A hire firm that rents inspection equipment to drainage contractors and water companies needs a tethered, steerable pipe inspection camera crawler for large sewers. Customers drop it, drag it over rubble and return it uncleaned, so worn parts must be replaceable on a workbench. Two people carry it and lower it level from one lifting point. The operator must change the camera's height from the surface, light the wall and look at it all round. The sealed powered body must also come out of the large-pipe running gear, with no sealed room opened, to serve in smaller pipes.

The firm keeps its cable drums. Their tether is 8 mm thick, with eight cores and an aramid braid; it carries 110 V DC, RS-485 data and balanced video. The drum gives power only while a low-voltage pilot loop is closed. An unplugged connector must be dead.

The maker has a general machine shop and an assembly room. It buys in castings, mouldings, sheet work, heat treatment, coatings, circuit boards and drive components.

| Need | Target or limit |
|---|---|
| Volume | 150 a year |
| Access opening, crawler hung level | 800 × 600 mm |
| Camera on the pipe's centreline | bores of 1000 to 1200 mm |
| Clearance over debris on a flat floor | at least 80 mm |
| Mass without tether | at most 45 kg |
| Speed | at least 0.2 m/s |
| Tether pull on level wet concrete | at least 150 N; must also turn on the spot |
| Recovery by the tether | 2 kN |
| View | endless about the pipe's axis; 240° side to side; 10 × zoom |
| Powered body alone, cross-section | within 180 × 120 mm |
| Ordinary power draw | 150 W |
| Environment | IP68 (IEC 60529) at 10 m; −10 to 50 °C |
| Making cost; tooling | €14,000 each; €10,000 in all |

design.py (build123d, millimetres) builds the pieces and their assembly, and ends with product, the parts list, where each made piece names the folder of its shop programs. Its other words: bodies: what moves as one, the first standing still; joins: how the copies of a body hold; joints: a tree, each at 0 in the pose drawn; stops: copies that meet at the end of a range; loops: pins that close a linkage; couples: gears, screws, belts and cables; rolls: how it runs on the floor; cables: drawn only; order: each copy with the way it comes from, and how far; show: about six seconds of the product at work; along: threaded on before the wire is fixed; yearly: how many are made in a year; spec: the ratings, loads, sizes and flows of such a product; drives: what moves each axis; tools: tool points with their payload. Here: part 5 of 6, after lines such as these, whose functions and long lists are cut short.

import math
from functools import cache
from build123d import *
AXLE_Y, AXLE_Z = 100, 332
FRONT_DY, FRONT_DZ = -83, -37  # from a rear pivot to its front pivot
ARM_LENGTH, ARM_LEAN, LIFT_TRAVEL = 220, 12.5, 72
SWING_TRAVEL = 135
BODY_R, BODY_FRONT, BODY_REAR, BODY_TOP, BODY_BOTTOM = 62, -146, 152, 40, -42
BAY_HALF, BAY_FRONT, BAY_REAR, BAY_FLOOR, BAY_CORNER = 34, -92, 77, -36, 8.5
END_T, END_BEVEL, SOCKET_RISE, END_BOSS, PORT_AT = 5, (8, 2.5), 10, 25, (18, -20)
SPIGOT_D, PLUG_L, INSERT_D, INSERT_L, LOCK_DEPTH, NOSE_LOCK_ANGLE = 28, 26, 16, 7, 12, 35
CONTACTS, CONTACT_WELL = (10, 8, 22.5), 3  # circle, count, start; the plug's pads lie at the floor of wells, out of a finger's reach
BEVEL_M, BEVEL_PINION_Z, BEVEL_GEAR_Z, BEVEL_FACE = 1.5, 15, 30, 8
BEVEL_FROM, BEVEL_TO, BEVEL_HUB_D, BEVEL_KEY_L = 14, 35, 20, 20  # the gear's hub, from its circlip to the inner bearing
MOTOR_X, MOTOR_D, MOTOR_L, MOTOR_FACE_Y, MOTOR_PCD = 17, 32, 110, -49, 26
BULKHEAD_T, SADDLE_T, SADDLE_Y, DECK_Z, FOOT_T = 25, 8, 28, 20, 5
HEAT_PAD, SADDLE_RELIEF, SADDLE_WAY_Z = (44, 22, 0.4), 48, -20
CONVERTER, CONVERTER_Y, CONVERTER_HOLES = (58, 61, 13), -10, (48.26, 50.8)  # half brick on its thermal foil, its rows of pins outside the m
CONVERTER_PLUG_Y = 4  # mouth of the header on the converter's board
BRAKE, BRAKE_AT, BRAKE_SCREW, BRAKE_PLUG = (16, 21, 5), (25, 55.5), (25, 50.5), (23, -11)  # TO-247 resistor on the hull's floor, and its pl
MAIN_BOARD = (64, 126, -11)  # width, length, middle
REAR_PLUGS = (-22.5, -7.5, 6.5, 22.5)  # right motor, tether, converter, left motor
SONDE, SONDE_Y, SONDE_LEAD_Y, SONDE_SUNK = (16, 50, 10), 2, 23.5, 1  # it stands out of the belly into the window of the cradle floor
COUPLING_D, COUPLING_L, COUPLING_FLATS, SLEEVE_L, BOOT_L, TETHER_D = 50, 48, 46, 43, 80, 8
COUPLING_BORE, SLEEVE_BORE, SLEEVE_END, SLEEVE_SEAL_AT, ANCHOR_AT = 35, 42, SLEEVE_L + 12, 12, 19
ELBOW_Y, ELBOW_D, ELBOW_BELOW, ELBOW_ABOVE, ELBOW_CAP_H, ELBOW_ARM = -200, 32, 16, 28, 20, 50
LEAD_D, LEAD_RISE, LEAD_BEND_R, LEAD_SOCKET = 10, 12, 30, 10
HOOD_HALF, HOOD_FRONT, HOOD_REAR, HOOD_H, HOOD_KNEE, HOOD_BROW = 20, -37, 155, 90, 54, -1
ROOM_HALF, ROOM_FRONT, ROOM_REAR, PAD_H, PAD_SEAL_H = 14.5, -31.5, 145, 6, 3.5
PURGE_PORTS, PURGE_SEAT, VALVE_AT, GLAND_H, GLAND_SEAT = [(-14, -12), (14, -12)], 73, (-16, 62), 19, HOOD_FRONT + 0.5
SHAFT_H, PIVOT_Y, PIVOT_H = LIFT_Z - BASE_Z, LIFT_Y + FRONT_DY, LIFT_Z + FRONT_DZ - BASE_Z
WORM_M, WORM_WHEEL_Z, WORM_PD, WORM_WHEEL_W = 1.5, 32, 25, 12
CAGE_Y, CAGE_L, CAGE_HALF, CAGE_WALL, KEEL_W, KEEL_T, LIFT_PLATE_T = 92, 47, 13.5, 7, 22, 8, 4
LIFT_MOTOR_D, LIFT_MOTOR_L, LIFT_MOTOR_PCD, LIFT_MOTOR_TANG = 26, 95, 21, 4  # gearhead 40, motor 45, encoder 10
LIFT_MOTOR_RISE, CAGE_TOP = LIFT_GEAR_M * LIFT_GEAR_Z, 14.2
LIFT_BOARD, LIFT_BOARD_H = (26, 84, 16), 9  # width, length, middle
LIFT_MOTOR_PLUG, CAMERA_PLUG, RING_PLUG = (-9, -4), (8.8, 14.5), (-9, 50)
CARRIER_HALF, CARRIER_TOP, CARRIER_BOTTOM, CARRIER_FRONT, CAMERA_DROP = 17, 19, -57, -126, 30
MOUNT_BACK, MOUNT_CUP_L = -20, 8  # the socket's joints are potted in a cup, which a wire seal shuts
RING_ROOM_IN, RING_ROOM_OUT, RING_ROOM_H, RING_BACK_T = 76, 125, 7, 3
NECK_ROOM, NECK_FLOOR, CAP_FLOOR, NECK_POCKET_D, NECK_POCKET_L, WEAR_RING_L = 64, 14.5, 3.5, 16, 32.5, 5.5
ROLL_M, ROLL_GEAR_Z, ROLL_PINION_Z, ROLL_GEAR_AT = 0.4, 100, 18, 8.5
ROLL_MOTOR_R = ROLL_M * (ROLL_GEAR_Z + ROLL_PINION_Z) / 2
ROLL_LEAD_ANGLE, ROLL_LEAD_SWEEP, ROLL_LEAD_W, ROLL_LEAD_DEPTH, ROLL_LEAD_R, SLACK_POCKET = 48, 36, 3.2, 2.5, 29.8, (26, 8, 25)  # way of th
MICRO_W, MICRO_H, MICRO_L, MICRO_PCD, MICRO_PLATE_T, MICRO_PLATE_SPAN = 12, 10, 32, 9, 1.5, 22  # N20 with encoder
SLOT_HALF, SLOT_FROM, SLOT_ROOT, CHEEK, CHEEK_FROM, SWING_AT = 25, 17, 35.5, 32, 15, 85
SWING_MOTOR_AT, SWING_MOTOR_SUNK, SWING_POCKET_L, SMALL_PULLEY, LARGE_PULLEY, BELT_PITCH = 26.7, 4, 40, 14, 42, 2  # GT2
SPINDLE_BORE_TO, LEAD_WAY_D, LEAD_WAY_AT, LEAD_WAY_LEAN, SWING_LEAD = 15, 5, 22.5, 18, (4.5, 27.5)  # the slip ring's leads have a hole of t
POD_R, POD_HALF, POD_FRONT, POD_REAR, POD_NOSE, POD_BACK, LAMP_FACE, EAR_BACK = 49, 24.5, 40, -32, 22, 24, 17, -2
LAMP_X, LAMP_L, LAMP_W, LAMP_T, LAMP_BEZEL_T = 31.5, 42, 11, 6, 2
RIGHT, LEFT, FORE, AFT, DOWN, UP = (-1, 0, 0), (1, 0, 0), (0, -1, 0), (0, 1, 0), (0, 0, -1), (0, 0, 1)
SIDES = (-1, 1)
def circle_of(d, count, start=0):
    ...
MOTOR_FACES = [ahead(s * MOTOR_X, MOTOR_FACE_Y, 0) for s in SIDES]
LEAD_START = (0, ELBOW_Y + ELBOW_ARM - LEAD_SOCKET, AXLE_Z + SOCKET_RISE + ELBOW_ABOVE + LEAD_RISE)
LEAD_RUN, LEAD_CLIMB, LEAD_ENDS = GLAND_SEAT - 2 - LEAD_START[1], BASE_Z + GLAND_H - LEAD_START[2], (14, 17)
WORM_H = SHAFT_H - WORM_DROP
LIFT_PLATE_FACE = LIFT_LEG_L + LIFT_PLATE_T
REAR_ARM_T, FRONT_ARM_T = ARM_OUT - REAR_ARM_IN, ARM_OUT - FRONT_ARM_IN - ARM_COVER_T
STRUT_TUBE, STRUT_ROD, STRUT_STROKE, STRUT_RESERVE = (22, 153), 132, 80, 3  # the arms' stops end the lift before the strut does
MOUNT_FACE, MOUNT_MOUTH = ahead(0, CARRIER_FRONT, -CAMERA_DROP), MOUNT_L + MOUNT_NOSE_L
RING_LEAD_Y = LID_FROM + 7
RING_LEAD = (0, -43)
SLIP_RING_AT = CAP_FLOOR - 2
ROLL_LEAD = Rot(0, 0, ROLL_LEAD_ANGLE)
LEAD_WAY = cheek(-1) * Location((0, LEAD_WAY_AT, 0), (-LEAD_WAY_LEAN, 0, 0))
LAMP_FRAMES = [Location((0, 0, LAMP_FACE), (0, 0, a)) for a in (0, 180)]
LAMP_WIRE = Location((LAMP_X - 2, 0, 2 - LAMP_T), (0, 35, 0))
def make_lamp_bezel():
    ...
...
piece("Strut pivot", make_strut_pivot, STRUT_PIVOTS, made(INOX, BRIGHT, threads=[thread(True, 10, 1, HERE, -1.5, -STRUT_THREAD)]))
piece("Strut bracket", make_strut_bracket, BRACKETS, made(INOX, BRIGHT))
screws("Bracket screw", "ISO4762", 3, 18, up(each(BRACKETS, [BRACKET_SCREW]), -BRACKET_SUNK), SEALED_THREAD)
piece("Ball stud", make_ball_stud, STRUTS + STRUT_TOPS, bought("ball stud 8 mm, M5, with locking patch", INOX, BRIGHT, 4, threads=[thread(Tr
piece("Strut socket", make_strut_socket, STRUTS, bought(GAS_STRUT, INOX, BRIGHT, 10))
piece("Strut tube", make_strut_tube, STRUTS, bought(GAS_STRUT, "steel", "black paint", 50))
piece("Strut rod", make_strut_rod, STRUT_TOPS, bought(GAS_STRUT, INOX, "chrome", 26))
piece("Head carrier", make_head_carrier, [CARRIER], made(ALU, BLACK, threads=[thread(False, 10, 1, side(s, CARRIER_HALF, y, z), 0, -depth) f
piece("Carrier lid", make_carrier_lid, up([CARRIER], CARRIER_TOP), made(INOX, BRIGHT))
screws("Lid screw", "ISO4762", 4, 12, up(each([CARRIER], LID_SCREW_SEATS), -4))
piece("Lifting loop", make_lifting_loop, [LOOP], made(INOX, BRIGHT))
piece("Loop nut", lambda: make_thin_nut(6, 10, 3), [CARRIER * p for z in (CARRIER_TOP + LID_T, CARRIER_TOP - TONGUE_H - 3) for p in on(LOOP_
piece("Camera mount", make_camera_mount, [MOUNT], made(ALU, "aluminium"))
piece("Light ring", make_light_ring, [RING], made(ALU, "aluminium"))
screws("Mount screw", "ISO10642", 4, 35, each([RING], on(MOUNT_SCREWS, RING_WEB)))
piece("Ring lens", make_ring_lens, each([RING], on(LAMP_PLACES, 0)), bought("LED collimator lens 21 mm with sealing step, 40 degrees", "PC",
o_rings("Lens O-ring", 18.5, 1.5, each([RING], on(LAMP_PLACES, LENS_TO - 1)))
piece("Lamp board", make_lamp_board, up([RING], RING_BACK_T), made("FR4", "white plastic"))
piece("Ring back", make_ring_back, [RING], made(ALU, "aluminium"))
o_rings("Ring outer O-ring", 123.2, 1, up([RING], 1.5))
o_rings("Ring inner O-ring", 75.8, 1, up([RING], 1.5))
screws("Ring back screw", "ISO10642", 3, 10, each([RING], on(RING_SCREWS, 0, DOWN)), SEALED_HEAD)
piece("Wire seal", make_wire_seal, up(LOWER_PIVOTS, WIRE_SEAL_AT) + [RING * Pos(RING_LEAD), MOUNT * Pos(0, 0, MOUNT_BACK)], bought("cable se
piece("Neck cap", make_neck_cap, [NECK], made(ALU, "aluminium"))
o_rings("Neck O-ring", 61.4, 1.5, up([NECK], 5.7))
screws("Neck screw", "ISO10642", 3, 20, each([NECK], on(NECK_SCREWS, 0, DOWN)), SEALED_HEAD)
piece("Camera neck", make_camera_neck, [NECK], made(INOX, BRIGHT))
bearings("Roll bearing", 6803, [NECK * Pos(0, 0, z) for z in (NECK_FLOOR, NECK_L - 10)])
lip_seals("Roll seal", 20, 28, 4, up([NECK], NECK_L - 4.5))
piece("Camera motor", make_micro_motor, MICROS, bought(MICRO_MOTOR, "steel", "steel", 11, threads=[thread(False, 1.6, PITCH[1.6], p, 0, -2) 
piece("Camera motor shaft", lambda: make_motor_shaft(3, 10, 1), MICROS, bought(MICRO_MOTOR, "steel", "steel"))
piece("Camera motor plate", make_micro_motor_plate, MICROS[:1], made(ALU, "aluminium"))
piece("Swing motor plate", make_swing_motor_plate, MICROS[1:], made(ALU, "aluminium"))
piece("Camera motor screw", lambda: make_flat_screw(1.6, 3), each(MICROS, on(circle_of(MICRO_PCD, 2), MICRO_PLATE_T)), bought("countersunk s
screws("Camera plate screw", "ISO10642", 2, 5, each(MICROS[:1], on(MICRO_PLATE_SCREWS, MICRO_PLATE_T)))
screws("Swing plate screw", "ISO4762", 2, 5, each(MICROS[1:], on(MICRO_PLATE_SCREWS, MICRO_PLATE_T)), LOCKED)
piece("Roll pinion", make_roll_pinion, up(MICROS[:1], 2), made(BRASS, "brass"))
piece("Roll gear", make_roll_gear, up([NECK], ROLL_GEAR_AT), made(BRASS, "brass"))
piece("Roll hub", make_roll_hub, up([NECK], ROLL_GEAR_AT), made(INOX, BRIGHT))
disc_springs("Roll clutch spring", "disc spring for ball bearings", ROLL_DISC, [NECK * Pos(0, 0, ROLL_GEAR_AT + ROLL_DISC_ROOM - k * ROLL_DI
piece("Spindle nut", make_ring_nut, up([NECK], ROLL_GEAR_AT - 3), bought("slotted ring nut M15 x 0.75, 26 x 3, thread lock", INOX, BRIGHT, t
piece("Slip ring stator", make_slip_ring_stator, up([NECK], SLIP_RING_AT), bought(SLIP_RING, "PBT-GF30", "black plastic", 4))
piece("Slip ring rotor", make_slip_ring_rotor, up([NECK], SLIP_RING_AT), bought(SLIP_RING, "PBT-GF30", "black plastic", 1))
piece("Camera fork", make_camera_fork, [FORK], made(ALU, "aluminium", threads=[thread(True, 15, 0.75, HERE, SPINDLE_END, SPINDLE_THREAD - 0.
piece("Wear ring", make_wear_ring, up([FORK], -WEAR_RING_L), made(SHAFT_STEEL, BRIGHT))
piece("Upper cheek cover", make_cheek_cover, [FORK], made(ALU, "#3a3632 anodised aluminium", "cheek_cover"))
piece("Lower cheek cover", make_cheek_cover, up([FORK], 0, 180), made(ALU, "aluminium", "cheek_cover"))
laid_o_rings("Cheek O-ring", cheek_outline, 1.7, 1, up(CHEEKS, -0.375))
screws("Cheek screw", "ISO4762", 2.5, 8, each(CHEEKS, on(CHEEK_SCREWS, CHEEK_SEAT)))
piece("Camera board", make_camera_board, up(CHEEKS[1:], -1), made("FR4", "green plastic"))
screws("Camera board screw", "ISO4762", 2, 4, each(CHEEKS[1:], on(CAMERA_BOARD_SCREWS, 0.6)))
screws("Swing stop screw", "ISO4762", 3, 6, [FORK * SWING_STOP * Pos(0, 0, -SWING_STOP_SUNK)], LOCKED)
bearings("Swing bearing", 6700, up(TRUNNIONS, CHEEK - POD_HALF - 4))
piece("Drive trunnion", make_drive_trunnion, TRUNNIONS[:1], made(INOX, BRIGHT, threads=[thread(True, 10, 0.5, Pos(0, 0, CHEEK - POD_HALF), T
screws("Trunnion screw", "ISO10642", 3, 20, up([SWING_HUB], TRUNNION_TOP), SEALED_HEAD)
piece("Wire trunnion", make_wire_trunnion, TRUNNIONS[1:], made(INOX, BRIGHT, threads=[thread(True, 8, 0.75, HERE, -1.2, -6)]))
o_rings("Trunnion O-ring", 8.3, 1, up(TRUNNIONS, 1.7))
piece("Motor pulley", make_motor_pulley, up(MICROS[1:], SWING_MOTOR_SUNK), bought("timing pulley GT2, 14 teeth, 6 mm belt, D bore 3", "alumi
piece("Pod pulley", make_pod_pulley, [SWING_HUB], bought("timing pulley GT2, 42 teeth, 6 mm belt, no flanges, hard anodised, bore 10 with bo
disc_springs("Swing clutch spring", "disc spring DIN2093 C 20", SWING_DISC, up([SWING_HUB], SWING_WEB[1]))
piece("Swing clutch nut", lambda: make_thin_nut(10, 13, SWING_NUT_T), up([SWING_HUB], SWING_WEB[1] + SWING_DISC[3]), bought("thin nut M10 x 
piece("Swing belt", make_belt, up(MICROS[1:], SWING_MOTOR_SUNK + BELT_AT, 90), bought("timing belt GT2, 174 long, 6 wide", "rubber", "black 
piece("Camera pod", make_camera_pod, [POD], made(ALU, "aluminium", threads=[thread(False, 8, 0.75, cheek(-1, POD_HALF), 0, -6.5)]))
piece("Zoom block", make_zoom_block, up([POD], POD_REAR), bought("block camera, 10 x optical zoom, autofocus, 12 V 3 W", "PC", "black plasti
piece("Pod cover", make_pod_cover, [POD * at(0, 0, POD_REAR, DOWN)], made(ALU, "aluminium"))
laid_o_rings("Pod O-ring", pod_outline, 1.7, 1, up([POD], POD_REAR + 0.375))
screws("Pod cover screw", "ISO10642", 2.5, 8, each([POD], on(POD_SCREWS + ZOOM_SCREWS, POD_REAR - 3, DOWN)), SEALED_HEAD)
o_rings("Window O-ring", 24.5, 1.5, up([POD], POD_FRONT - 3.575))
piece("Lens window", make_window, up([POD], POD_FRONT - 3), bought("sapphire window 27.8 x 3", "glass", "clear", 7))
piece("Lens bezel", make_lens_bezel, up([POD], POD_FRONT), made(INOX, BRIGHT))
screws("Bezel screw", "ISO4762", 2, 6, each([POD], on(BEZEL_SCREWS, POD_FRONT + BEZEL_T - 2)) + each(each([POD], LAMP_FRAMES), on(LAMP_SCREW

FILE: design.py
piece("Lamp bar", make_lamp_bar, each(each([POD], LAMP_FRAMES), [Pos(LAMP_X, 0)]), bought("sealed LED lamp bar 42 x 11, 12 V 3 W, 420 lm", "PC", "white plastic", 4))
piece("Lamp bezel", make_lamp_bezel, each([POD], LAMP_FRAMES), made(INOX, BRIGHT))

def placed(name):
    shape, places, _ = COPIES[name]
    solid = shape()
    return [place * solid for place in places]


if __name__ == "__main__":
    assembly = Compound(children=[
        *placed("Tractor body"),  # Tractor body
        *placed("Top cover"),  # Top cover
        *placed("Top cover O-ring"),  # Top cover O-ring
        *placed("Top cover screw"),  # Top cover screw
        *placed("Flank cover"),  # Flank cover
        *placed("Flank cover O-ring"),  # Flank cover O-ring
        *placed("Flank cover screw"),  # Flank cover screw
        *placed("End plate"),  # End plate
        *placed("End plate O-ring"),  # End plate O-ring
        *placed("End plate screw"),  # End plate screw
        *placed("Test port screw"),  # Test port screw
        *placed("Plug lock screw"),  # Plug lock screw
        *placed("Plug key screw"),  # Plug key screw
        *placed("Socket insert"),  # Socket insert
        *placed("Plug insert"),  # Plug insert
        *placed("Plug O-ring"),  # Plug O-ring
        *placed("Front axle"),  # Front axle
        *placed("Rear axle"),  # Rear axle
        *placed("Axle inner bearing inner ring"),  # Axle inner bearing inner ring
        *placed("Axle inner bearing outer ring"),  # Axle inner bearing outer ring
        *placed("Axle outer bearing inner ring"),  # Axle outer bearing inner ring
        *placed("Axle outer bearing outer ring"),  # Axle outer bearing outer ring
        *placed("Axle seal"),  # Axle seal
        *placed("Axle key"),  # Axle key
        *placed("Axle gear"),  # Axle gear
        *placed("Idler gear"),  # Idler gear
        *placed("Idler bush"),  # Idler bush
        *placed("Idler pin"),  # Idler pin
        *placed("Bevel gear"),  # Bevel gear
        *placed("Bevel key"),  # Bevel key
        *placed("Bevel circlip"),  # Bevel circlip
        *placed("Bevel pinion"),  # Bevel pinion
        *placed("Pinion shaft"),  # Pinion shaft
        *placed("Pinion washer"),  # Pinion washer
        *placed("Pinion bearing cup"),  # Pinion bearing cup
        *placed("Pinion bearing needles"),  # Pinion bearing needles
        *placed("Drive motor"),  # Drive motor
        *placed("Drive motor shaft"),  # Drive motor shaft
        *placed("Drive motor screw"),  # Drive motor screw
        *placed("Motor bulkhead"),  # Motor bulkhead
        *placed("Motor saddle"),  # Motor saddle
        *placed("Motor foot screw"),  # Motor foot screw
        *placed("Converter"),  # Converter
        *placed("Converter board"),  # Converter board
        *placed("Converter washer"),  # Converter washer
        *placed("Converter screw"),  # Converter screw
        *placed("Brake resistor"),  # Brake resistor
        *placed("Brake resistor screw"),  # Brake resistor screw
        *placed("Heat pad"),  # Heat pad
        *placed("Sonde coil"),  # Sonde coil
        *placed("Desiccant pack"),  # Desiccant pack
        *placed("Tractor board"),  # Tractor board
        *placed("Tractor board screw"),  # Tractor board screw
        *placed("Tether coupling"),  # Tether coupling
        *placed("Coupling sleeve"),  # Coupling sleeve
        *placed("Sleeve O-ring"),  # Sleeve O-ring
        *placed("Sleeve screw"),  # Sleeve screw
        *placed("Anchor pin"),  # Anchor pin
        *placed("Tether gland"),  # Tether gland
        *placed("Tether boot"),  # Tether boot
        *placed("Elbow spigot"),  # Elbow spigot
        *placed("Elbow body"),  # Elbow body
        *placed("Elbow port screw"),  # Elbow port screw
        *placed("Elbow O-ring"),  # Elbow O-ring
        *placed("Elbow cap"),  # Elbow cap
        *placed("Elbow cap screw"),  # Elbow cap screw
        *placed("Lead tube"),  # Lead tube
        *placed("Lead ferrule"),  # Lead ferrule
        *placed("Side plate"),  # Side plate
        *placed("Clamp screw"),  # Clamp screw
        *placed("Cross bar"),  # Cross bar
        *placed("Cross bar screw"),  # Cross bar screw
        *placed("Cradle floor"),  # Cradle floor
        *placed("Floor screw"),  # Floor screw
        *placed("Leg"),  # Leg
        *placed("Leg screw"),  # Leg screw
        *placed("Leg cover"),  # Leg cover
        *placed("Leg cover O-ring"),  # Leg cover O-ring
        *placed("Leg cover screw"),  # Leg cover screw
        *placed("Input shaft"),  # Input shaft
        *placed("Input inner bearing inner ring"),  # Input inner bearing inner ring
        *placed("Input inner bearing outer ring"),  # Input inner bearing outer ring
        *placed("Input outer bearing inner ring"),  # Input outer bearing inner ring
        *placed("Input outer bearing outer ring"),  # Input outer bearing outer ring
        *placed("Input seal"),  # Input seal
        *placed("Input wave washer"),  # Input wave washer
        *placed("Sprocket key"),  # Sprocket key
        *placed("Large sprocket key"),  # Large sprocket key
        *placed("Small sprocket"),  # Small sprocket
        *placed("Large sprocket"),  # Large sprocket
        *placed("Chain"),  # Chain
        *placed("Chain shoe"),  # Chain shoe
        *placed("Shoe washer"),  # Shoe washer
        *placed("Shoe screw"),  # Shoe screw
        *placed("Wheel shaft"),  # Wheel shaft
        *placed("Wheel inner bearing inner ring"),  # Wheel inner bearing inner ring
        *placed("Wheel inner bearing outer ring"),  # Wheel inner bearing outer ring
        *placed("Wheel outer bearing inner ring"),  # Wheel outer bearing inner ring
        *placed("Wheel outer bearing outer ring"),  # Wheel outer bearing outer ring
        *placed("Wheel wave washer"),  # Wheel wave washer
        *placed("Shaft spacer"),  # Shaft spacer
        *placed("Hub housing"),  # Hub housing
        *placed("Hub O-ring"),  # Hub O-ring
        *placed("Hub housing screw"),  # Hub housing screw
        *placed("Wheel seal"),  # Wheel seal
        *placed("Wheel key"),  # Wheel key
        *placed("Rim"),  # Rim
        *placed("Bead ring"),  # Bead ring
        *placed("Bead ring screw, thread lock"),  # Bead ring screw, thread lock
        *placed("Tyre"),  # Tyre
        *placed("Tyre valve"),  # Tyre valve
        *placed("Wheel washer"),  # Wheel washer
        *placed("Wheel screw"),  # Wheel screw
        *placed("Elevator base"),  # Elevator base
        *placed("Base screw"),  # Base screw
        *placed("Housing O-ring"),  # Housing O-ring
        *placed("Elevator housing"),  # Elevator housing
        *placed("Housing screw"),  # Housing screw
        *placed("Purge screw"),  # Purge screw
        *placed("Relief valve"),  # Relief valve
        *placed("Lead gland"),  # Lead gland
        *placed("Bearing plate"),  # Bearing plate
        *placed("Bearing plate O-ring"),  # Bearing plate O-ring
        *placed("Bearing plate screw"),  # Bearing plate screw
        *placed("Lift stop pin"),  # Lift stop pin
        *placed("Lift bearing inner ring"),  # Lift bearing inner ring
        *placed("Lift bearing outer ring"),  # Lift bearing outer ring
        *placed("Lift seal"),  # Lift seal
        *placed("Lift excluder"),  # Lift excluder
        *placed("Lift shaft"),  # Lift shaft
        *placed("Lift key"),  # Lift key
        *placed("Clutch hub"),  # Clutch hub
        *placed("Clutch plate"),  # Clutch plate
        *placed("Clutch spring"),  # Clutch spring
        *placed("Clutch nut"),  # Clutch nut
        *placed("Worm wheel"),  # Worm wheel
        *placed("Worm"),  # Worm
        *placed("Worm shaft"),  # Worm shaft
        *placed("Worm pin"),  # Worm pin
        *placed("Worm bearing inner ring"),  # Worm bearing inner ring
        *placed("Worm bearing outer ring"),  # Worm bearing outer ring
        *placed("Worm thrust washer"),  # Worm thrust washer
        *placed("Worm thrust bearing"),  # Worm thrust bearing
        *placed("Worm cage"),  # Worm cage
        *placed("Cage screw"),  # Cage screw
        *placed("Lift motor plate"),  # Lift motor plate
        *placed("Lift plate screw"),  # Lift plate screw
        *placed("Lift motor"),  # Lift motor
        *placed("Lift motor shaft"),  # Lift motor shaft
        *placed("Lift motor screw"),  # Lift motor screw
        *placed("Lift gear"),  # Lift gear
        *placed("Elevator board"),  # Elevator board
        *placed("Elevator board screw"),  # Elevator board screw
        *placed("Rear arm"),  # Rear arm
        *placed("Arm lock screw"),  # Arm lock screw
        *placed("Hub cap"),  # Hub cap
        *placed("Hub cap screw"),  # Hub cap screw
        *placed("Pivot cap"),  # Pivot cap
        *placed("Pivot cap screw"),  # Pivot cap screw
        *placed("Rear brace"),  # Rear brace
        *placed("Rear brace screw"),  # Rear brace screw
        *placed("Rear arm bush"),  # Rear arm bush
        *placed("Front arm"),  # Front arm
        *placed("Arm cover"),  # Arm cover
        *placed("Arm cover screw"),  # Arm cover screw
        *placed("Front brace"),  # Front brace
        *placed("Front brace screw"),  # Front brace screw
        *placed("Front arm bush"),  # Front arm bush
        *placed("Pivot ring"),  # Pivot ring
        *placed("Lower pivot"),  # Lower pivot
        *placed("Upper pivot"),  # Upper pivot
        *placed("Strut pivot"),  # Strut pivot
        *placed("Strut bracket"),  # Strut bracket
        *placed("Bracket screw"),  # Bracket screw
        *placed("Ball stud"),  # Ball stud
        *placed("Strut socket"),  # Strut socket
        *placed("Strut tube"),  # Strut tube
        *placed("Strut rod"),  # Strut rod
        *placed("Head carrier"),  # Head carrier
        *placed("Carrier lid"),  # Carrier lid
        *placed("Lid screw"),  # Lid screw
        *placed("Lifting loop"),  # Lifting loop
        *placed("Loop nut"),  # Loop nut
        *placed("Camera mount"),  # Camera mount
        *placed("Light ring"),  # Light ring
        *placed("Mount screw"),  # Mount screw
        *placed("Ring lens"),  # Ring lens
        *placed("Lens O-ring"),  # Lens O-ring
        *placed("Lamp board"),  # Lamp board
        *placed("Ring back"),  # Ring back
        *placed("Ring outer O-ring"),  # Ring outer O-ring
        *placed("Ring inner O-ring"),  # Ring inner O-ring
        *placed("Ring back screw"),  # Ring back screw
        *placed("Wire seal"),  # Wire seal
        *placed("Neck cap"),  # Neck cap
        *placed("Neck O-ring"),  # Neck O-ring
        *placed("Neck screw"),  # Neck screw
        *placed("Camera neck"),  # Camera neck
        *placed("Roll bearing inner ring"),  # Roll bearing inner ring
        *placed("Roll bearing outer ring"),  # Roll bearing outer ring
        *placed("Roll seal"),  # Roll seal
        *placed("Camera motor"),  # Camera motor
        *placed("Camera motor shaft"),  # Camera motor shaft
        *placed("Camera motor plate"),  # Camera motor plate
        *placed("Swing motor plate"),  # Swing motor plate
        *placed("Camera motor screw"),  # Camera motor screw
        *placed("Camera plate screw"),  # Camera plate screw
        *placed("Swing plate screw"),  # Swing plate screw
        *placed("Roll pinion"),  # Roll pinion
        *placed("Roll gear"),  # Roll gear
        *placed("Roll hub"),  # Roll hub
        *placed("Roll clutch spring"),  # Roll clutch spring
        *placed("Spindle nut"),  # Spindle nut
        *placed("Slip ring stator"),  # Slip ring stator
        *placed("Slip ring rotor"),  # Slip ring rotor
        *placed("Camera fork"),  # Camera fork
        *placed("Wear ring"),  # Wear ring
        *placed("Upper cheek cover"),  # Upper cheek cover
        *placed("Lower cheek cover"),  # Lower cheek cover
        *placed("Cheek O-ring"),  # Cheek O-ring
        *placed("Cheek screw"),  # Cheek screw
        *placed("Camera board"),  # Camera board
        *placed("Camera board screw"),  # Camera board screw
        *placed("Swing stop screw"),  # Swing stop screw
        *placed("Swing bearing inner ring"),  # Swing bearing inner ring
        *placed("Swing bearing outer ring"),  # Swing bearing outer ring
        *placed("Drive trunnion"),  # Drive trunnion
        *placed("Trunnion screw"),  # Trunnion screw
        *placed("Wire trunnion"),  # Wire trunnion
        *placed("Trunnion O-ring"),  # Trunnion O-ring
        *placed("Motor pulley"),  # Motor pulley
        *placed("Pod pulley"),  # Pod pulley
        *placed("Swing clutch spring"),  # Swing clutch spring
        *placed("Swing clutch nut"),  # Swing clutch nut
        *placed("Swing belt"),  # Swing belt
        *placed("Camera pod"),  # Camera pod
        *placed("Zoom block"),  # Zoom block
        *placed("Pod cover"),  # Pod cover
        *placed("Pod O-ring"),  # Pod O-ring
        *placed("Pod cover screw"),  # Pod cover screw
        *placed("Window O-ring"),  # Window O-ring
        *placed("Lens window"),  # Lens window
        *placed("Lens bezel"),  # Lens bezel
        *placed("Bezel screw"),  # Bezel screw
        *placed("Lamp bar"),  # Lamp bar
        *placed("Lamp bezel"),  # Lamp bezel
    ])


# ================================================================ the product
def copies(name, *numbers):
    return [f"{name}-{k}" for k in numbers or range(1, len(COPIES[name][1]) + 1)]


def share(name, k, sets):
    """The numbers of the copies that belong to the k-th of so many equal sets."""
    count = len(COPIES[name][1]) // sets
    return range((k - 1) * count + 1, k * count + 1)


def named(k, *names):
    return [f"{name}-{k}" for name in names]


def spot(frame, x=0, y=0, z=0):
    return [round(v, 3) for v in (frame * Pos(x, y, z)).position]


def heading(frame, way=UP):
    return [round(v, 5) for v in (frame * Pos(way)).position - frame.position]


def fit(name, *numbers, way=UP, travel=60, also=()):
    """Steps that bring copies from along one of their own axes."""
    ways = {}
    for k in numbers or range(1, len(COPIES[name][1]) + 1):
        ways.setdefault(tuple(heading(COPIES[name][1][k - 1], way)), []).extend(named(k, name, *also))
    return [{"put": put, "from": list(along), "travel": travel} for along, put in ways.items()]


def fit_bearing(name, *numbers, way=UP, travel=60):
    return fit(name + " outer ring", *numbers, way=way, travel=travel, also=[name + " inner ring"])


def start(*first):
    return [{"put": list(first)}]


def group(name, steps, along=None, travel=80, path=None):
    """Built aside, then put in as one."""
    return [{"group": name, "steps": steps}, {"put": ["@" + name], **({"path": path} if path else {"from": list(along), "travel": travel} if along else {})}]


def joined(first, second, how, numbers=None):
    """Every copy of the first with its copy of the second."""
    count, others = len(COPIES[first][1]), len(COPIES[second][1])
    return [[f"{first}-{k + 1}", f"{second}-{numbers[k] if numbers else k * others // count + 1}", how] for k in range(count)]

def hinge(name, on_body, moves, frame, axis=LEFT, **more):
    return {"name": name, "type": "hinge", "on": on_body, "moves": moves, "at": spot(frame), "axis": list(axis), **more}


BEAD_SCREW = "Bead ring screw, thread lock"
SIDE_NAMES, CORNER_NUMBERS = {1: "right", 2: "left"}, dict(enumerate(CORNERS, 1))
axle = lambda k: f"{'Front' if k % 2 else 'Rear'} axle-{(k + 1) // 2}"
outward = lambda k: (SIDES[k - 1], 0, 0)

# ---------------------------------------------------------------- what moves
bodies, joints, couples, loops = {"frame": ["Tractor body-1"]}, [], [], []
for k, corner in CORNER_NUMBERS.items():
    bodies[corner + " wheel"] = (named(k, "Wheel shaft", "Large sprocket key", "Large sprocket", "Wheel inner bearing inner ring", "Wheel outer bearing inner ring", "Shaft spacer", "Wheel key", "Rim", "Bead ring", "Tyre", "Tyre valve", "Wheel washer", "Wheel screw")
                                 + copies(BEAD_SCREW, *share(BEAD_SCREW, k, 4)))
    bodies[corner + " axle"] = ([axle(k)] + named(k, "Axle inner bearing inner ring", "Axle outer bearing inner ring", "Axle key", "Axle gear", "Input shaft", "Input inner bearing inner ring", "Input outer bearing inner ring", "Input wave washer", "Sprocket key", "Small sprocket")
                                + (named((k + 1) // 2, "Bevel gear", "Bevel key", "Bevel circlip") if k % 2 else []))
    joints += [hinge(corner + " wheel", "frame", corner + " wheel", RIMS[k - 1]), hinge(corner + " axle", "frame", corner + " axle", AXLES[k - 1])]
for k, flank in SIDE_NAMES.items():
    front, rear = 2 * k - 1, 2 * k
    bodies[flank + " rotor"] = named(k, "Drive motor shaft", "Pinion shaft", "Bevel pinion") + copies("Pinion bearing needles", 2 * k - 1, 2 * k)
    joints += [hinge(flank + " rotor", "frame", flank + " rotor", TRACTOR * MOTOR_FACES[k - 1], AFT)]
    train = [(flank + " front axle", f"Axle gear-{front}")]
    for n, i in enumerate(share("Idler gear", k, 2), 1):
        bodies[f"{flank} idler {n}"] = named(i, "Idler gear", "Idler bush")
        joints += [hinge(f"{flank} idler {n}", "frame", f"{flank} idler {n}", IDLER_SEATS[i - 1])]
        train += [(f"{flank} idler {n}", f"Idler gear-{i}")]
    train += [(flank + " rear axle", f"Axle gear-{rear}")]
    couples += [{"follows": flank + " front axle", "drive": flank + " front wheel", "between": named(front, "Small sprocket", "Large sprocket"), "belt": f"Chain-{front}"},
                {"follows": flank + " rotor", "drive": flank + " front axle", "ratio": -SIDES[k - 1] * BEVEL_GEAR_Z / BEVEL_PINION_Z, "between": named(k, "Bevel pinion", "Bevel gear")},
                *[{"follows": b, "drive": a, "ratio": -1, "between": [gear_b, gear_a]} for (a, gear_a), (b, gear_b) in zip(train, train[1:])],
                {"follows": flank + " rear wheel", "drive": flank + " rear axle", "between": named(rear, "Large sprocket", "Small sprocket"), "belt": f"Chain-{rear}"}]


def every(*names):
    return [copy for name in names for copy in copies(name)]


bodies["rear arms"] = every("Rear arm", "Arm lock screw", "Lift excluder", "Lift shaft", "Lift key", "Clutch hub", "Worm wheel", "Clutch plate", "Clutch spring", "Clutch nut", "Lift bearing inner ring", "Hub cap", "Hub cap screw", "Pivot cap", "Pivot cap screw", "Rear brace", "Rear brace screw", "Rear arm bush")
bodies["worm"] = every("Worm", "Worm shaft", "Worm pin", "Worm bearing inner ring", "Worm thrust bearing") + copies("Lift gear", 2)
bodies["lift rotor"] = named(1, "Lift motor shaft", "Lift gear")
bodies["front arms"] = every("Front arm", "Arm cover", "Arm cover screw", "Front brace", "Front brace screw", "Front arm bush")
bodies["carrier"] = (every("Head carrier", "Upper pivot", "Strut pivot", "Carrier lid", "Lid screw", "Lifting loop", "Loop nut", "Camera mount", "Light ring", "Mount screw", "Ring lens", "Lens O-ring", "Lamp board", "Ring back", "Ring outer O-ring",
                           "Ring inner O-ring", "Ring back screw", "Neck cap", "Neck O-ring", "Neck screw", "Camera neck", "Roll bearing outer ring", "Roll seal", "Slip ring stator")
                     + copies("Ball stud", 3, 4) + copies("Pivot ring", 2, 4, 5, 6) + copies("Wire seal", 3, 4) + named(3, "Socket insert", "Plug insert", "Plug O-ring", "Plug lock screw", "Plug key screw")
                     + named(1, "Camera motor", "Camera motor plate") + copies("Camera motor screw", 1, 2) + copies("Camera plate screw"))
bodies["roll rotor"] = named(1, "Camera motor shaft", "Roll pinion")
bodies["fork"] = (every("Camera fork", "Wear ring", "Roll bearing inner ring", "Roll hub", "Roll gear", "Roll clutch spring", "Spindle nut", "Slip ring rotor", "Upper cheek cover", "Lower cheek cover", "Cheek O-ring", "Cheek screw", "Camera board", "Camera board screw", "Swing stop screw", "Swing bearing outer ring", "Swing belt")
                  + copies("Camera motor", 2) + copies("Camera motor screw", 3, 4) + every("Swing motor plate", "Swing plate screw"))
bodies["swing rotor"] = ["Camera motor shaft-2", "Motor pulley-1"]
bodies["pod"] = every("Camera pod", "Swing bearing inner ring", "Drive trunnion", "Trunnion screw", "Wire trunnion", "Trunnion O-ring", "Pod pulley", "Swing clutch spring", "Swing clutch nut", "Zoom block", "Pod cover", "Pod O-ring", "Pod cover screw", "Window O-ring", "Lens window", "Lens bezel", "Bezel screw", "Lamp bar", "Lamp bezel")
joints += [hinge("lift", "frame", "rear arms", LIFT_SHAFT, range=[0, LIFT_TRAVEL]), hinge("worm", "frame", "worm", WORM, AFT), hinge("lift rotor", "frame", "lift rotor", LIFT_ROTOR, AFT),
           hinge("level", "rear arms", "carrier", CARRIER), hinge("front arms", "frame", "front arms", ELEVATOR * Pos(0, PIVOT_Y, PIVOT_H)),
           hinge("camera roll", "carrier", "fork", FORK, FORE), hinge("roll rotor", "carrier", "roll rotor", MICROS[0], FORE),
           hinge("swing", "fork", "pod", POD, UP, range=[-SWING_TRAVEL, SWING_TRAVEL]), hinge("swing rotor", "fork", "swing rotor", MICROS[1], UP)]
loops += [{"between": ["front arms", "carrier"], "at": spot(CARRIER, 0, FRONT_DY, FRONT_DZ), "axis": list(LEFT)}]
for k, flank in SIDE_NAMES.items():
    tube, rod = flank + " strut tube", flank + " strut rod"
    # The struts' ends are balls, which in this plane work as hinges
    bodies[tube], bodies[rod] = named(k, "Strut tube", "Strut socket"), named(k, "Strut rod")
    joints += [hinge(tube, "frame", tube, STRUTS[k - 1]), {"name": rod, "type": "slide", "on": tube, "moves": rod, "at": spot(STRUT_TOPS[k - 1]), "axis": heading(STRUTS[k - 1], LEFT), "range": [STRUT_RESERVE - STRUT_STROKE, STRUT_RESERVE]}]
    loops += [{"between": [rod, "carrier"], "at": spot(STRUT_TOPS[k - 1]), "axis": list(LEFT)}]
# The worm (lead angle 3.4 degrees) holds the lift; the swing belt's true ratio is that of its teeth, 42 to 14.
couples += [{"follows": "worm", "drive": "lift", "ratio": -WORM_WHEEL_Z, "between": ["Worm-1", "Worm wheel-1"]},
            {"follows": "lift rotor", "drive": "worm", "ratio": -1, "between": copies("Lift gear")},
            {"follows": "roll rotor", "drive": "camera roll", "ratio": -ROLL_GEAR_Z / ROLL_PINION_Z, "between": ["Roll pinion-1", "Roll gear-1"]},
            {"follows": "swing rotor", "drive": "swing", "between": ["Motor pulley-1", "Pod pulley-1"], "belt": "Swing belt-1"}]
# Lift and swing find their zero against these stops, the swing at a third of its torque and again after its clutch has slipped; the roll takes its own from the accelerometer on the camera board.
stops = [*[{"joint": "lift", "at": end, "between": named(k, "Rear arm", "Lift stop pin")} for end in (0, LIFT_TRAVEL) for k in SIDE_NAMES],
         *[{"joint": "swing", "at": s * SWING_TRAVEL, "between": ["Camera pod-1", "Swing stop screw-1"]} for s in SIDES]]

# "glue" is retaining compound on pinions, lift gears, motor pulley, pinion shafts, wear ring, tang, spigot, tube, ferrule and valve, thread sealant on pivots and wire trunnion, potting on inserts and slip ring, rubber cement on the boot
# It is only a bed of sealant under lamp bars and sonde coil, and tape on desiccant and heat pad; "crimp" is the ferrule of the lead's gland
# The pins of idlers and stops are m6 in reamed H7 holes, a light drive fit, and shut in at both ends
joins = [*joined("Idler pin", "Tractor body", "press"), *joined("Idler bush", "Idler gear", "press"), *joined("Axle seal", "Flank cover", "press"), *joined("Converter board", "Converter", "solder"),
         *joined("Bevel pinion", "Pinion shaft", "glue"), *joined("Pinion shaft", "Drive motor shaft", "glue"), *joined("Pinion bearing cup", "Motor bulkhead", "press"),
         *joined("Sonde coil", "Tractor body", "glue"), *joined("Desiccant pack", "Tractor body", "glue"), *joined("Heat pad", "Motor bulkhead", "glue"),
         *[[f"Socket insert-{k}", host, "glue"] for k, host in enumerate(("End plate-1", "End plate-2", "Camera mount-1"), 1)],
         *[[f"Plug insert-{k}", host, "glue"] for k, host in enumerate(("Elbow spigot-1", "Tether coupling-1", "Neck cap-1"), 1)],
         *joined("Tether boot", "Coupling sleeve", "glue"), *joined("Elbow spigot", "Elbow body", "glue"), *joined("Lead tube", "Elbow cap", "glue"), *joined("Lead ferrule", "Elbow cap", "glue"), *joined("Lead tube", "Lead gland", "crimp"),
         *joined("Input seal", "Leg", "press"), *joined("Wheel seal", "Hub housing", "press"), *joined("Tyre", "Rim", "press"),
         *joined("Relief valve", "Elevator housing", "glue"), *joined("Lift seal", "Bearing plate", "press"), *joined("Worm pin", "Worm", "press"), *joined("Rear arm bush", "Rear arm", "press"), *joined("Front arm bush", "Front arm", "press"),
         *joined("Lift stop pin", "Bearing plate", "press"), *joined("Lower pivot", "Elevator housing", "glue"), *joined("Upper pivot", "Head carrier", "glue"), *joined("Strut pivot", "Head carrier", "glue"),
         *[[f"Wire seal-{k}", host, "press"] for k, host in enumerate(("Lower pivot-1", "Lower pivot-2", "Ring back-1", "Camera mount-1"), 1)],
         *joined("Drive trunnion", "Camera pod", "glue"), *joined("Wire trunnion", "Camera pod", "glue"), *joined("Lamp bar", "Camera pod", "glue"),
         *joined("Wear ring", "Camera fork", "glue"), *joined("Roll seal", "Camera neck", "press"), *joined("Slip ring stator", "Neck cap", "glue"),
         ["Roll pinion-1", "Camera motor shaft-1", "glue"], ["Motor pulley-1", "Camera motor shaft-2", "glue"], ["Lift gear-1", "Lift motor shaft-1", "glue"], ["Lift gear-2", "Worm shaft-1", "glue"]]


# ---------------------------------------------------------------- order of assembly
# Leads are threaded with their contacts crimped on, then pushed into their plugs; each board is plugged in before its cover goes on.
def tractor_steps():
    steps = start("Tractor body-1") + fit("Idler pin")
    for k, corner in CORNER_NUMBERS.items():
        parts = start(axle(k)) + fit("Axle key", k, way=LEFT) + fit("Axle gear", k) + fit_bearing("Axle inner bearing", k, way=DOWN) + (fit("Bevel key", (k + 1) // 2, way=LEFT) if k % 2 else [])
        steps += group(corner + " axle set", parts, heading(AXLES[k - 1]))
    for k in range(1, 7):
        steps += group(f"idler set {k}", start(f"Idler gear-{k}") + fit("Idler bush", k), heading(IDLER_SEATS[k - 1]))
    for name, middle in (("Bevel gear", (BEVEL_FROM + BEVEL_TO) / 2), ("Bevel circlip", BEVEL_FROM)):  # through the nose, between the axles' ends
        steps += [{"put": [f"{name}-{k}"], "path": [[-middle * s, 0, 0], [0, -90, 0]]} for k, s in enumerate(SIDES, 1)]
    steps += fit("Sonde coil", travel=100) + fit("Desiccant pack", way=AFT, travel=100) + group("supply", start("Converter-1") + fit("Converter board"), UP, 100) + fit("Converter washer", travel=100) + fit("Converter screw", travel=100)
    steps += fit("Brake resistor", travel=100) + fit("Brake resistor screw", travel=100)
    motors = start("Motor bulkhead-1")
    for row in ((2, 4), (1, 3)):
        motors += fit("Pinion bearing cup", *row, way=DOWN, also=["Pinion bearing needles"])
    motors += fit("Drive motor", way=DOWN, also=["Drive motor shaft"]) + fit("Drive motor screw") + fit("Pinion shaft", way=DOWN) + fit("Pinion washer", way=DOWN) + fit("Bevel pinion", way=DOWN) + fit("Motor saddle", way=AFT)
    steps += group("motors", motors, path=[[0, 8, 0], [0, 0, 100]]) + fit("Motor foot screw", travel=100) + fit("Heat pad") + fit("Tractor board") + fit("Tractor board screw") + fit("Flank cover O-ring")
    for k, flank in SIDE_NAMES.items():
        steps += group(flank + " flank", start(f"Flank cover-{k}") + fit_bearing("Axle outer bearing", 2 * k - 1, 2 * k, way=DOWN) + fit("Axle seal", 2 * k - 1, 2 * k), outward(k))
    steps += fit("Flank cover screw") + fit("End plate O-ring")
    for k, end in enumerate(("nose", "tail"), 1):
        steps += group(end, start(f"End plate-{k}") + fit("Socket insert", k) + fit("Plug key screw", k), heading(ENDS[k - 1]))
    return steps + fit("End plate screw") + fit("Test port screw") + fit("Top cover O-ring") + fit("Top cover") + fit("Top cover screw")


def leg_steps(k):
    corner, out = CORNER_NUMBERS[k], heading(LEGS[k - 1])
    steps = start(f"Leg-{k}") + fit_bearing("Input inner bearing", k) + fit("Input seal", k) + fit_bearing("Wheel inner bearing", k)
    steps += group(corner + " input", start(f"Input shaft-{k}") + fit("Input wave washer", k) + fit("Sprocket key", k, way=LEFT) + fit("Small sprocket", k) + fit_bearing("Input outer bearing", k), out)
    steps += group(corner + " output", start(f"Wheel shaft-{k}") + fit("Large sprocket key", k, way=LEFT) + fit("Large sprocket", k, travel=100) + fit("Shaft spacer", k, travel=100), out)
    # The chain has no connecting link: it is laid round both sprockets and goes in with their shafts
    steps += [{"put": [f"Chain-{k}"], "in_place": "wound"}] + fit("Chain shoe", k) + fit("Shoe washer", *share("Shoe washer", k, 4)) + fit("Shoe screw", *share("Shoe screw", k, 4))
    hub = start(f"Hub housing-{k}") + fit("Wheel wave washer", k, way=DOWN) + fit_bearing("Wheel outer bearing", k, way=DOWN) + fit("Wheel seal", k) + fit("Hub O-ring", k)
    cover = start(f"Leg cover-{k}") + group(corner + " hub", hub, heading(LEGS[k - 1], DOWN)) + fit("Hub housing screw", *share("Hub housing screw", k, 4)) + fit("Leg cover O-ring", k, way=DOWN)
    return steps + group(corner + " cover", cover, out, 100) + fit("Leg cover screw", *share("Leg cover screw", k, 4))


def cradle_steps():
    steps = []
    for k, flank in SIDE_NAMES.items():
        legs = [step for n in (2 * k - 1, 2 * k) for step in group(CORNER_NUMBERS[n] + " leg", leg_steps(n), outward(k))]
        steps += group(flank + " side", start(f"Side plate-{k}") + legs + fit("Leg screw", *share("Leg screw", k, 2)), outward(k))
    floor = start("Cradle floor-1") + fit("Cross bar", way=DOWN) + fit("Floor screw")
    steps += fit("Clamp screw") + group("cradle bottom", floor, DOWN, 200) + fit("Cross bar screw") + fit("Wheel key", way=LEFT)
    for k, corner in CORNER_NUMBERS.items():
        wheel = start(f"Rim-{k}") + fit("Tyre", k, way=DOWN, travel=130) + fit("Tyre valve", k, way=DOWN, travel=30) + fit("Bead ring", k, way=DOWN) + fit(BEAD_SCREW, *share(BEAD_SCREW, k, 4))
        steps += group(corner + " wheel set", wheel, heading(RIMS[k - 1]), 140)
    return steps + fit("Wheel washer", travel=100) + fit("Wheel screw", travel=120)


def ring_steps():
    back = start("Ring back-1") + fit("Ring outer O-ring") + fit("Ring inner O-ring")
    ring = start("Light ring-1") + fit("Lens O-ring", way=DOWN) + fit("Ring lens", way=DOWN) + fit("Lamp board", way=DOWN) + group("ring back set", back, AFT) + fit("Ring back screw") + fit("Wire seal", 3, way=DOWN)
    return group("mount", start("Camera mount-1") + fit("Wire seal", 4, way=DOWN) + fit("Socket insert", 3) + fit("Plug key screw", 3), FORE) + group("light ring set", ring, FORE) + fit("Mount screw")


def elbow_steps():
    spigot = start("Elbow spigot-1") + fit("Plug insert", 1) + fit("Plug O-ring", 1, way=DOWN)
    return start("Elbow body-1") + group("elbow spigot set", spigot, AFT) + fit("Elbow port screw") + fit("Elbow O-ring") + fit("Elbow cap") + fit("Elbow cap screw") + fit("Lead ferrule") + fit("Lead tube", way=AFT)


def lift_drive_steps():
    motor = start("Lift motor plate-1") + fit("Lift motor", way=DOWN, also=["Lift motor shaft"]) + fit("Lift motor screw") + fit("Lift gear", 1)
    drive = start("Worm cage-1") + fit_bearing("Worm bearing", 1, way=DOWN) + fit_bearing("Worm bearing", 2) + fit("Worm", way=LEFT) + fit("Worm thrust washer", way=LEFT, also=["Worm thrust bearing"])
    return drive + fit("Worm shaft") + fit("Worm pin") + fit("Lift gear", 2, way=DOWN) + group("lift motor set", motor, FORE) + fit("Lift plate screw", travel=110)


def base_steps():
    return start("Elevator base-1") + fit("Elevator board") + fit("Elevator board screw") + fit("Housing O-ring", travel=80)


def elevator_steps():
    """The drive is laid into the upturned housing before the looms are threaded under its motor. The base comes last, so that all leads hang out of the open housing when its board is plugged in."""
    clutch = start("Clutch hub-1") + fit("Worm wheel") + fit("Clutch plate") + fit("Clutch spring") + fit("Clutch nut")
    steps = start("Elevator housing-1") + group("clutch", clutch, DOWN, 100) + group("lift shaft set", start("Lift shaft-1") + fit("Lift key", way=LEFT), RIGHT, 100)
    for k, flank in SIDE_NAMES.items():
        steps += group(flank + " bearing", start(f"Bearing plate-{k}") + fit_bearing("Lift bearing", k, way=DOWN) + fit("Lift seal", k) + fit("Lift stop pin", k) + fit("Bearing plate O-ring", k, way=DOWN), outward(k))
    steps += fit("Bearing plate screw") + fit("Purge screw") + fit("Relief valve") + fit("Lead gland") + fit("Lower pivot") + fit("Wire seal", 1, 2) + fit("Lift excluder") + group("lift drive", lift_drive_steps(), DOWN)
    lid = start("Lifting loop-1") + fit("Loop nut", 1, 2, way=DOWN) + fit("Carrier lid", way=DOWN) + fit("Loop nut", 3, 4, way=DOWN)
    carrier = start("Head carrier-1") + fit("Upper pivot") + fit("Strut pivot") + ring_steps() + group("lid", lid, UP) + fit("Lid screw")
    arms = lambda k: (group(SIDE_NAMES[k] + " front arm", start(f"Front arm-{k}") + fit("Front arm bush", 2 * k - 1, 2 * k, way=DOWN), outward(k))
                      + group(SIDE_NAMES[k] + " rear arm", start(f"Rear arm-{k}") + fit("Rear arm bush", k), outward(k)))
    steps += arms(1) + group("carrier set", carrier, LEFT, 120) + arms(2) + fit("Pivot ring") + fit("Arm lock screw", travel=25)
    steps += fit("Arm cover") + fit("Arm cover screw") + fit("Front brace", way=FORE) + fit("Front brace screw") + fit("Hub cap") + fit("Hub cap screw")
    steps += fit("Pivot cap") + fit("Pivot cap screw") + fit("Rear brace", way=AFT) + fit("Rear brace screw") + group("elbow", elbow_steps(), FORE)
    steps += group("base", base_steps(), DOWN) + fit("Cage screw") + fit("Strut bracket", way=LEFT) + fit("Housing screw") + fit("Bracket screw") + fit("Ball stud")
    return steps + fit("Strut tube", also=["Strut socket", "Strut rod"])


def micro_steps(k, plate):
    return start(plate + "-1") + fit("Camera motor", k, way=DOWN, also=["Camera motor shaft"]) + fit("Camera motor screw", 2 * k - 1, 2 * k)


def camera_steps():
    zoom = start("Pod cover-1") + fit("Zoom block") + fit("Pod cover screw", 5, 6)
    pod = start("Camera pod-1") + fit("Window O-ring") + fit("Lens window") + fit("Lens bezel") + fit("Lamp bar") + fit("Lamp bezel") + fit("Bezel screw")
    pod += fit("Pod O-ring", way=DOWN) + group("zoom", zoom, AFT, 90) + fit("Pod cover screw", 1, 2, 3, 4)
    steps = start("Camera fork-1") + fit("Wear ring", way=DOWN) + group("pod set", pod, FORE, 100) + fit_bearing("Swing bearing")
    for k, name in enumerate(("Drive trunnion", "Wire trunnion"), 1):
        steps += group(name.lower() + " set", start(name + "-1") + fit("Trunnion O-ring", k, way=DOWN), heading(TRUNNIONS[k - 1]))
    # The endless belt goes on together with the motor's pulley; the motor is drawn back to tension it, and its plate screwed down
    steps += fit("Swing stop screw") + fit("Trunnion screw") + fit("Pod pulley") + fit("Swing clutch spring") + fit("Swing clutch nut")
    steps += group("swing motor", micro_steps(2, "Swing motor plate") + fit("Motor pulley"), UP) + fit("Swing plate screw") + [{"put": ["Swing belt-1"], "in_place": "wound"}]
    neck = start("Camera neck-1") + fit_bearing("Roll bearing", 1, way=DOWN) + fit_bearing("Roll bearing", 2) + fit("Roll seal") + group("roll motor", micro_steps(1, "Camera motor plate") + fit("Roll pinion"), AFT) + fit("Camera plate screw")
    cap = start("Neck cap-1") + fit("Plug insert", 3) + fit("Plug O-ring", 3, way=DOWN) + fit("Neck O-ring") + fit("Slip ring stator", also=["Slip ring rotor"])
    steps += group("neck", neck, AFT) + fit("Roll hub", way=DOWN) + fit("Roll gear", way=DOWN) + fit("Roll clutch spring", 1) + fit("Roll clutch spring", 2) + fit("Spindle nut", way=DOWN) + group("neck cap set", cap, AFT) + fit("Neck screw")
    return steps + fit("Camera board") + fit("Camera board screw") + fit("Cheek O-ring") + fit("Upper cheek cover", way=AFT) + fit("Lower cheek cover", way=AFT) + fit("Cheek screw")


def tether_steps():
    steps = start("Tether coupling-1") + fit("Plug insert", 2) + fit("Plug O-ring", 2, way=DOWN) + fit("Sleeve O-ring") + fit("Anchor pin")
    return steps + fit("Coupling sleeve") + fit("Sleeve screw") + fit("Tether gland") + fit("Tether boot")


# The elevator is set down on the top cover and slid back, which plugs its elbow into the nose.
order = (tractor_steps() + cradle_steps() + group("elevator", elevator_steps(), path=[[0, -PLUG_L - 2, 0], [0, 0, 100]]) + [{"put": [f"Base screw-{k}"], "path": [[0, 0, 22], [100 * (-1) ** k, 0, 0]]} for k in range(1, 5)]
         + group("camera", camera_steps(), FORE) + group("tether end", tether_steps(), AFT) + fit("Plug lock screw", travel=25))


# ---------------------------------------------------------------- cables
def run(body, frame, *points):
    """Points of a cable as (x, y, z) or (x, y, z, way) in a frame."""
    return [[body, spot(frame, *p[:3]), *([heading(frame, p[3])] if len(p) > 3 else [])] for p in points]


def cable(d, finish, *runs):
    return {"d": d, "finish": finish + " plastic", "through": [point for points in runs for point in points]}


def arm_loom(k, *inside):
    """From its plug on the elevator board, under the motor and through both pivots of a front arm into the carrier."""
    s, channel = SIDES[k - 1], FRONT_ARM_T - 1.55
    return (run("frame", ELEVATOR, *inside, (s * 9, PIVOT_Y, PIVOT_H, (s, 0, 0)), (s * (HOOD_HALF + 1), PIVOT_Y, PIVOT_H, (s, 0, 0)))
            + run("front arms", FRONT_ARMS[k - 1], (-0.5, 0, -0.5, UP), (8.5, 0, channel, LEFT), (ARM_LENGTH - 8.5, 0, channel, LEFT), (ARM_LENGTH + 0.5, 0, -0.5, DOWN))
            + run("carrier", CARRIER, (s * 9, FRONT_DY, FRONT_DZ, (-s, 0, 0))))


BOARD_TOP, LIFT_BOARD_TOP, TETHER_END, BOOT_TIP = DECK_Z + 1.6, LIFT_BOARD_H + 1.6, COUPLING_L + SLEEVE_END - 6, COUPLING_L + SLEEVE_L + BOOT_L
BOARD_FRONT, BOARD_REAR = [MAIN_BOARD[2] + s * MAIN_BOARD[1] / 2 for s in SIDES]
MOTOR_END, PLUG_Z, SOCKET_BACK = MOTOR_FACE_Y + MOTOR_L, BOARD_TOP + 3.9, PLUG_L + INSERT_L - END_BOSS
LEAD_SLOPE, PILOT_PINS = (0, LEAD_RUN - sum(LEAD_ENDS), LEAD_CLIMB), circle_of(*CONTACTS)[:4:3]
# Rails: 110 V DC, 3.5 A, from the isolated supply in the drum; it is fused there, and cut with the drum by the controller's latching stop button.
#   The tether (4.8 ohm there and back) carries it with an RS-485 pair, balanced video and a pilot pair; at 300 W out, 93 V are left. Its jacket is sealed in the gland, and its braid is tied round the anchor pin.
#   A jumper behind the tail socket closes the pilot pair (5 V, 10 mA from the drum), and the drum gives its 110 V only while that loop is closed: an open plug is dead.
#   The tether's plus lies on a pin that the nose and camera sockets leave free, so that a plug in the wrong socket harms nothing.
#   Tractor board: 4 A fuse, clamp and 100 uF with a bleeder, then the converter under its own board on the hull's floor: 36 V 8.3 A, back through an 8 A fuse. All loads at their peak take 7.2 A.
#     The leads that carry 110 V fit only their own headers: Nano-Fit 2 x 3 for the tether, Nano-Fit 1 x 6 for the converter. The two motors have Micro-Fit 2 x 3 with one pin-out.
#     36 V to two DRV8871 bridges (limit 2.9 A), one 6-core cable to each drive motor and, at 3.3 V, its encoder; 12 V 1.5 A from an LM2576HV; 3.3 V 0.5 A from a switching module for controller, link, inclinometer and encoders;
#     a 2-core lead to the sonde coil; its watchdog drops both bridges when the link is lost. The link's transceiver is isolated, and the drum takes the video through a transformer, so the drop along the tether's return reaches neither.
#     A comparator switches the brake resistor (22 ohm, 73 W, into the hull) on at 40 V and off at 38.6 V; hauled back by the tether, the motors feed about 40 W, and supply the comparator themselves.
#     36 V through a 1.5 A fuse, 12 V through a 2 A fuse, a local RS-485 bus and video go on through the nose insert, elbow and lead tube.
#   Elevator board: 36 V to one DRV8871 (limit 0.4 A, which the stops and the worm wheel bear) for the lift motor and, at 3.3 V, its encoder (the worm is its brake); 12 V 1.5 A on to the camera through the left front arm;
#     36 V 0.3 A, dimmed and fused at 0.5 A, to the lamp board through the right one. Front arms and carrier flood freely: the two cables in them are jacketed, and have a wire seal at each end.
#   Camera board, behind the slip ring: 12 V to a DRV8848 (limit 0.33 A) for the roll motor (back through the slip ring) and the swing motor, to the zoom block and to both lamp bars; 3.3 V for encoders and accelerometer.
#   Each of the three boards reports the pressure and humidity of its room, which warns of a leak.
# Each cable of several cores is drawn as one strand, without the plugs at its ends, and the tether only as far as the floor
cables = [
    {**cable(TETHER_D - 0.2, "black", run("frame", TAIL, (0, 0, TETHER_END, UP), (0, 0, BOOT_TIP, UP), (-30, -50, BOOT_TIP + 30, (-0.2, -1, 0)), (-50, -280, BOOT_TIP + 30, FORE), (-50, TETHER_D / 2 - AXLE_Z - SOCKET_RISE, BOOT_TIP + 90, UP))), "finish": "black rubber"},
    cable(4, "black", run("frame", SOCKETS[1], (0, 0, INSERT_L - PLUG_L, UP), (0, 0, 25, UP), (9, 0, COUPLING_L + ANCHOR_AT, UP), (0, 0, TETHER_END, UP))),
    cable(4, "black", run("frame", TRACTOR, (0, BODY_REAR - SOCKET_BACK, SOCKET_RISE, FORE), (0, 125, SOCKET_RISE, FORE), (REAR_PLUGS[1], 64, PLUG_Z, FORE), (REAR_PLUGS[1], BOARD_REAR, PLUG_Z, FORE))),
    cable(5, "red", run("frame", TRACTOR, (REAR_PLUGS[2], BOARD_REAR, PLUG_Z, AFT), (REAR_PLUGS[2], 61, PLUG_Z, AFT), (6, 84, 2, DOWN), (1.5, 60, SADDLE_WAY_Z, FORE), (1.5, SADDLE_Y, SADDLE_WAY_Z + 1.5, FORE), (0, CONVERTER_PLUG_Y, BAY_FLOOR + CONVERTER[2] + 5.5, FORE))),
    cable(2.4, "white", run("frame", TRACTOR, (*BRAKE_PLUG, BOARD_TOP + 9, (1, 0.4, 0.6)), (30, -1, 33, AFT), (29.5, 56, 33, AFT), (28.5, 71, 15, DOWN), (27.5, 75, -20, DOWN), (BRAKE_AT[0], BRAKE_AT[1] + BRAKE[1] / 2, BAY_FLOOR + 3, (0, -1, -0.4)))),
    cable(1, "white", run("frame", SOCKETS[1], (*PILOT_PINS[0], -PLUG_L - INSERT_L - 3, DOWN), (0, PILOT_PINS[0][1], -PLUG_L - INSERT_L - 8, RIGHT), (*PILOT_PINS[1], -PLUG_L - INSERT_L - 3, UP))),
    *[cable(3, "red", run("frame", TRACTOR, (x, BOARD_REAR, PLUG_Z, AFT), (x, 62, PLUG_Z, AFT), (s * 20, 75, 13, DOWN), (s * MOTOR_X, MOTOR_END, 0, FORE))) for s, x in zip(SIDES, REAR_PLUGS[::3])],
    cable(2, "white", run("frame", TRACTOR, (-13, 33, BOARD_TOP, UP), (-13, 33, 28, UP), (-14, 41, 36, AFT), (-15, 60, 35, AFT), (-12, 74, 12, DOWN), (-3, 58, SADDLE_WAY_Z - 1, FORE), (-3, SONDE_LEAD_Y + 6.5, SADDLE_WAY_Z - 2, FORE),
                          (0, SONDE_LEAD_Y, BAY_FLOOR + 3, DOWN), (0, SONDE_LEAD_Y, BODY_BOTTOM + SONDE_SUNK, DOWN))),
    cable(4, "black", run("frame", TRACTOR, (0, BOARD_FRONT, PLUG_Z, FORE), (0, -83, PLUG_Z - 0.5, (0, -1, -0.1)), (0, -124, SOCKET_RISE, FORE), (0, BODY_FRONT + SOCKET_BACK, SOCKET_RISE, FORE))),
    cable(3, "black", run("frame", SOCKETS[0], (0, 0, INSERT_L - PLUG_L, UP)), run("frame", ELBOW, (0, 6, 0, FORE), (0, -3, 9, UP), (0, -3, ELBOW_ABOVE + LEAD_RISE - 8, UP), (0, 6, ELBOW_ABOVE + LEAD_RISE + 1, AFT)),
          run("frame", Pos(LEAD_START), (0, 8, 0, AFT), (0, 25, 10 * LEAD_SLOPE[2] / LEAD_SLOPE[1], LEAD_SLOPE), (0, LEAD_RUN - 25, LEAD_CLIMB - 10 * LEAD_SLOPE[2] / LEAD_SLOPE[1], LEAD_SLOPE), (0, LEAD_RUN - 8, LEAD_CLIMB, AFT)),
          run("frame", ELEVATOR, (0, ROOM_FRONT - 2, GLAND_H, AFT), (5, -23, GLAND_H + 1, (1, 1, 0)), (8.8, -14.5, LIFT_BOARD_TOP + 6, (0, 1, -1)))),
    cable(2.4, "red", run("frame", ELEVATOR, (*LIFT_MOTOR_PLUG, LIFT_BOARD_TOP + 5, (0, -1, 0.5)), (-8.7, -24.5, 31, UP), (-6, CAGE_Y - LIFT_PLATE_FACE - LIFT_MOTOR_L, WORM_H + LIFT_MOTOR_RISE - 4, AFT))),
    cable(2.4, "yellow", arm_loom(1, (*RING_PLUG, LIFT_BOARD_TOP + 5, (1, -0.2, 0.8)), (-1.2, 42.5, PIVOT_H, FORE)), run("carrier", CARRIER, (0, RING_LEAD_Y + 8, FRONT_DZ + 1, FORE), (0, RING_LEAD_Y, FRONT_DZ - 7, DOWN), (0, RING_LEAD_Y, CARRIER_BOTTOM, DOWN), (0, RING_LEAD_Y - 14, RING_LEAD[1] - CAMERA_DROP, FORE)), run("carrier", RING, (*RING_LEAD, RING_BACK_T, UP))),
    cable(3, "black", arm_loom(2, (*CAMERA_PLUG, LIFT_BOARD_TOP + 7, (-1, 0.15, 0.3)), (-0.5, 25.5, PIVOT_H, AFT)), run("carrier", MOUNT, (0, 0, MOUNT_BACK - 2, UP), (0, 0, MOUNT_MOUTH - PLUG_L - INSERT_L, UP))),
    cable(3, "black", run("carrier", NECK, (0, 0, INSERT_L - PLUG_L, UP), (0, 0, SLIP_RING_AT, UP))),
    cable(1.8, "red", run("carrier", NECK * ROLL_LEAD, (1, 0, SLIP_RING_AT, (1, 0, -0.5)), (6, 0, 0.1, LEFT), (11.5, 0, 1.8, (1, 0, 0.4)), (15, 0, 2.4, LEFT), (22.5, 0, 2.4, LEFT), (28, -1, 8, UP)),
          run("carrier", NECK * Rot(0, 0, ROLL_LEAD_ANGLE + 13), (ROLL_LEAD_R, 0, NECK_FLOOR + 1.3, AFT)), run("carrier", NECK * Rot(0, 0, ROLL_LEAD_ANGLE + 31), (ROLL_LEAD_R + 0.5, 0, NECK_FLOOR + 1.3, AFT)),
          run("carrier", NECK, (-1, ROLL_LEAD_R + 0.2, NECK_FLOOR + 8, UP), (0, ROLL_MOTOR_R + 6, NECK_FLOOR + 26, UP))),
    cable(2.5, "black", run("fork", NECK, (0, 0, SLIP_RING_AT + 23, UP)), run("fork", FORK, (0, 2.6, 5, UP)), run("fork", FORK * LEAD_WAY, (0, 0, -30.5, UP), (0, -0.8, -3.2, UP)), run("fork", CHEEKS[1], (0, 28.5, 2.2, AFT), (0, 33, 2.2, AFT))),
    cable(1.8, "red", run("fork", CHEEKS[1], (7.5, 45, 2.2, FORE), (5.5, 35, 4.6, (-0.2, -1, 0)), (*SWING_LEAD, -2, DOWN), (*SWING_LEAD, MICRO_L + SWING_MOTOR_SUNK - 2 * CHEEK, DOWN))),
    *[cable(1, colour, run("fork", CHEEKS[1], (x, 72, 2.1, AFT), (x, SWING_AT - 4.5, 4.6, AFT)), run("pod", TRUNNIONS[1], (x, 0, CHEEK - POD_HALF + 1, DOWN), (x, 0, -7, DOWN)), ending)
      for x, colour, ending in ((0, "black", run("pod", POD, (0, 7 - 15.5, 0, AFT))),
                                *[(1.2 * s, "yellow", run("pod", frame, (6, -12.5 * s, -LAMP_FACE, LEFT)) + run("pod", frame * LAMP_WIRE, (0, 0, -19, UP), (0, 0, -2.5, UP))) for s, frame in zip((1, -1), each([POD], LAMP_FRAMES))])],
]
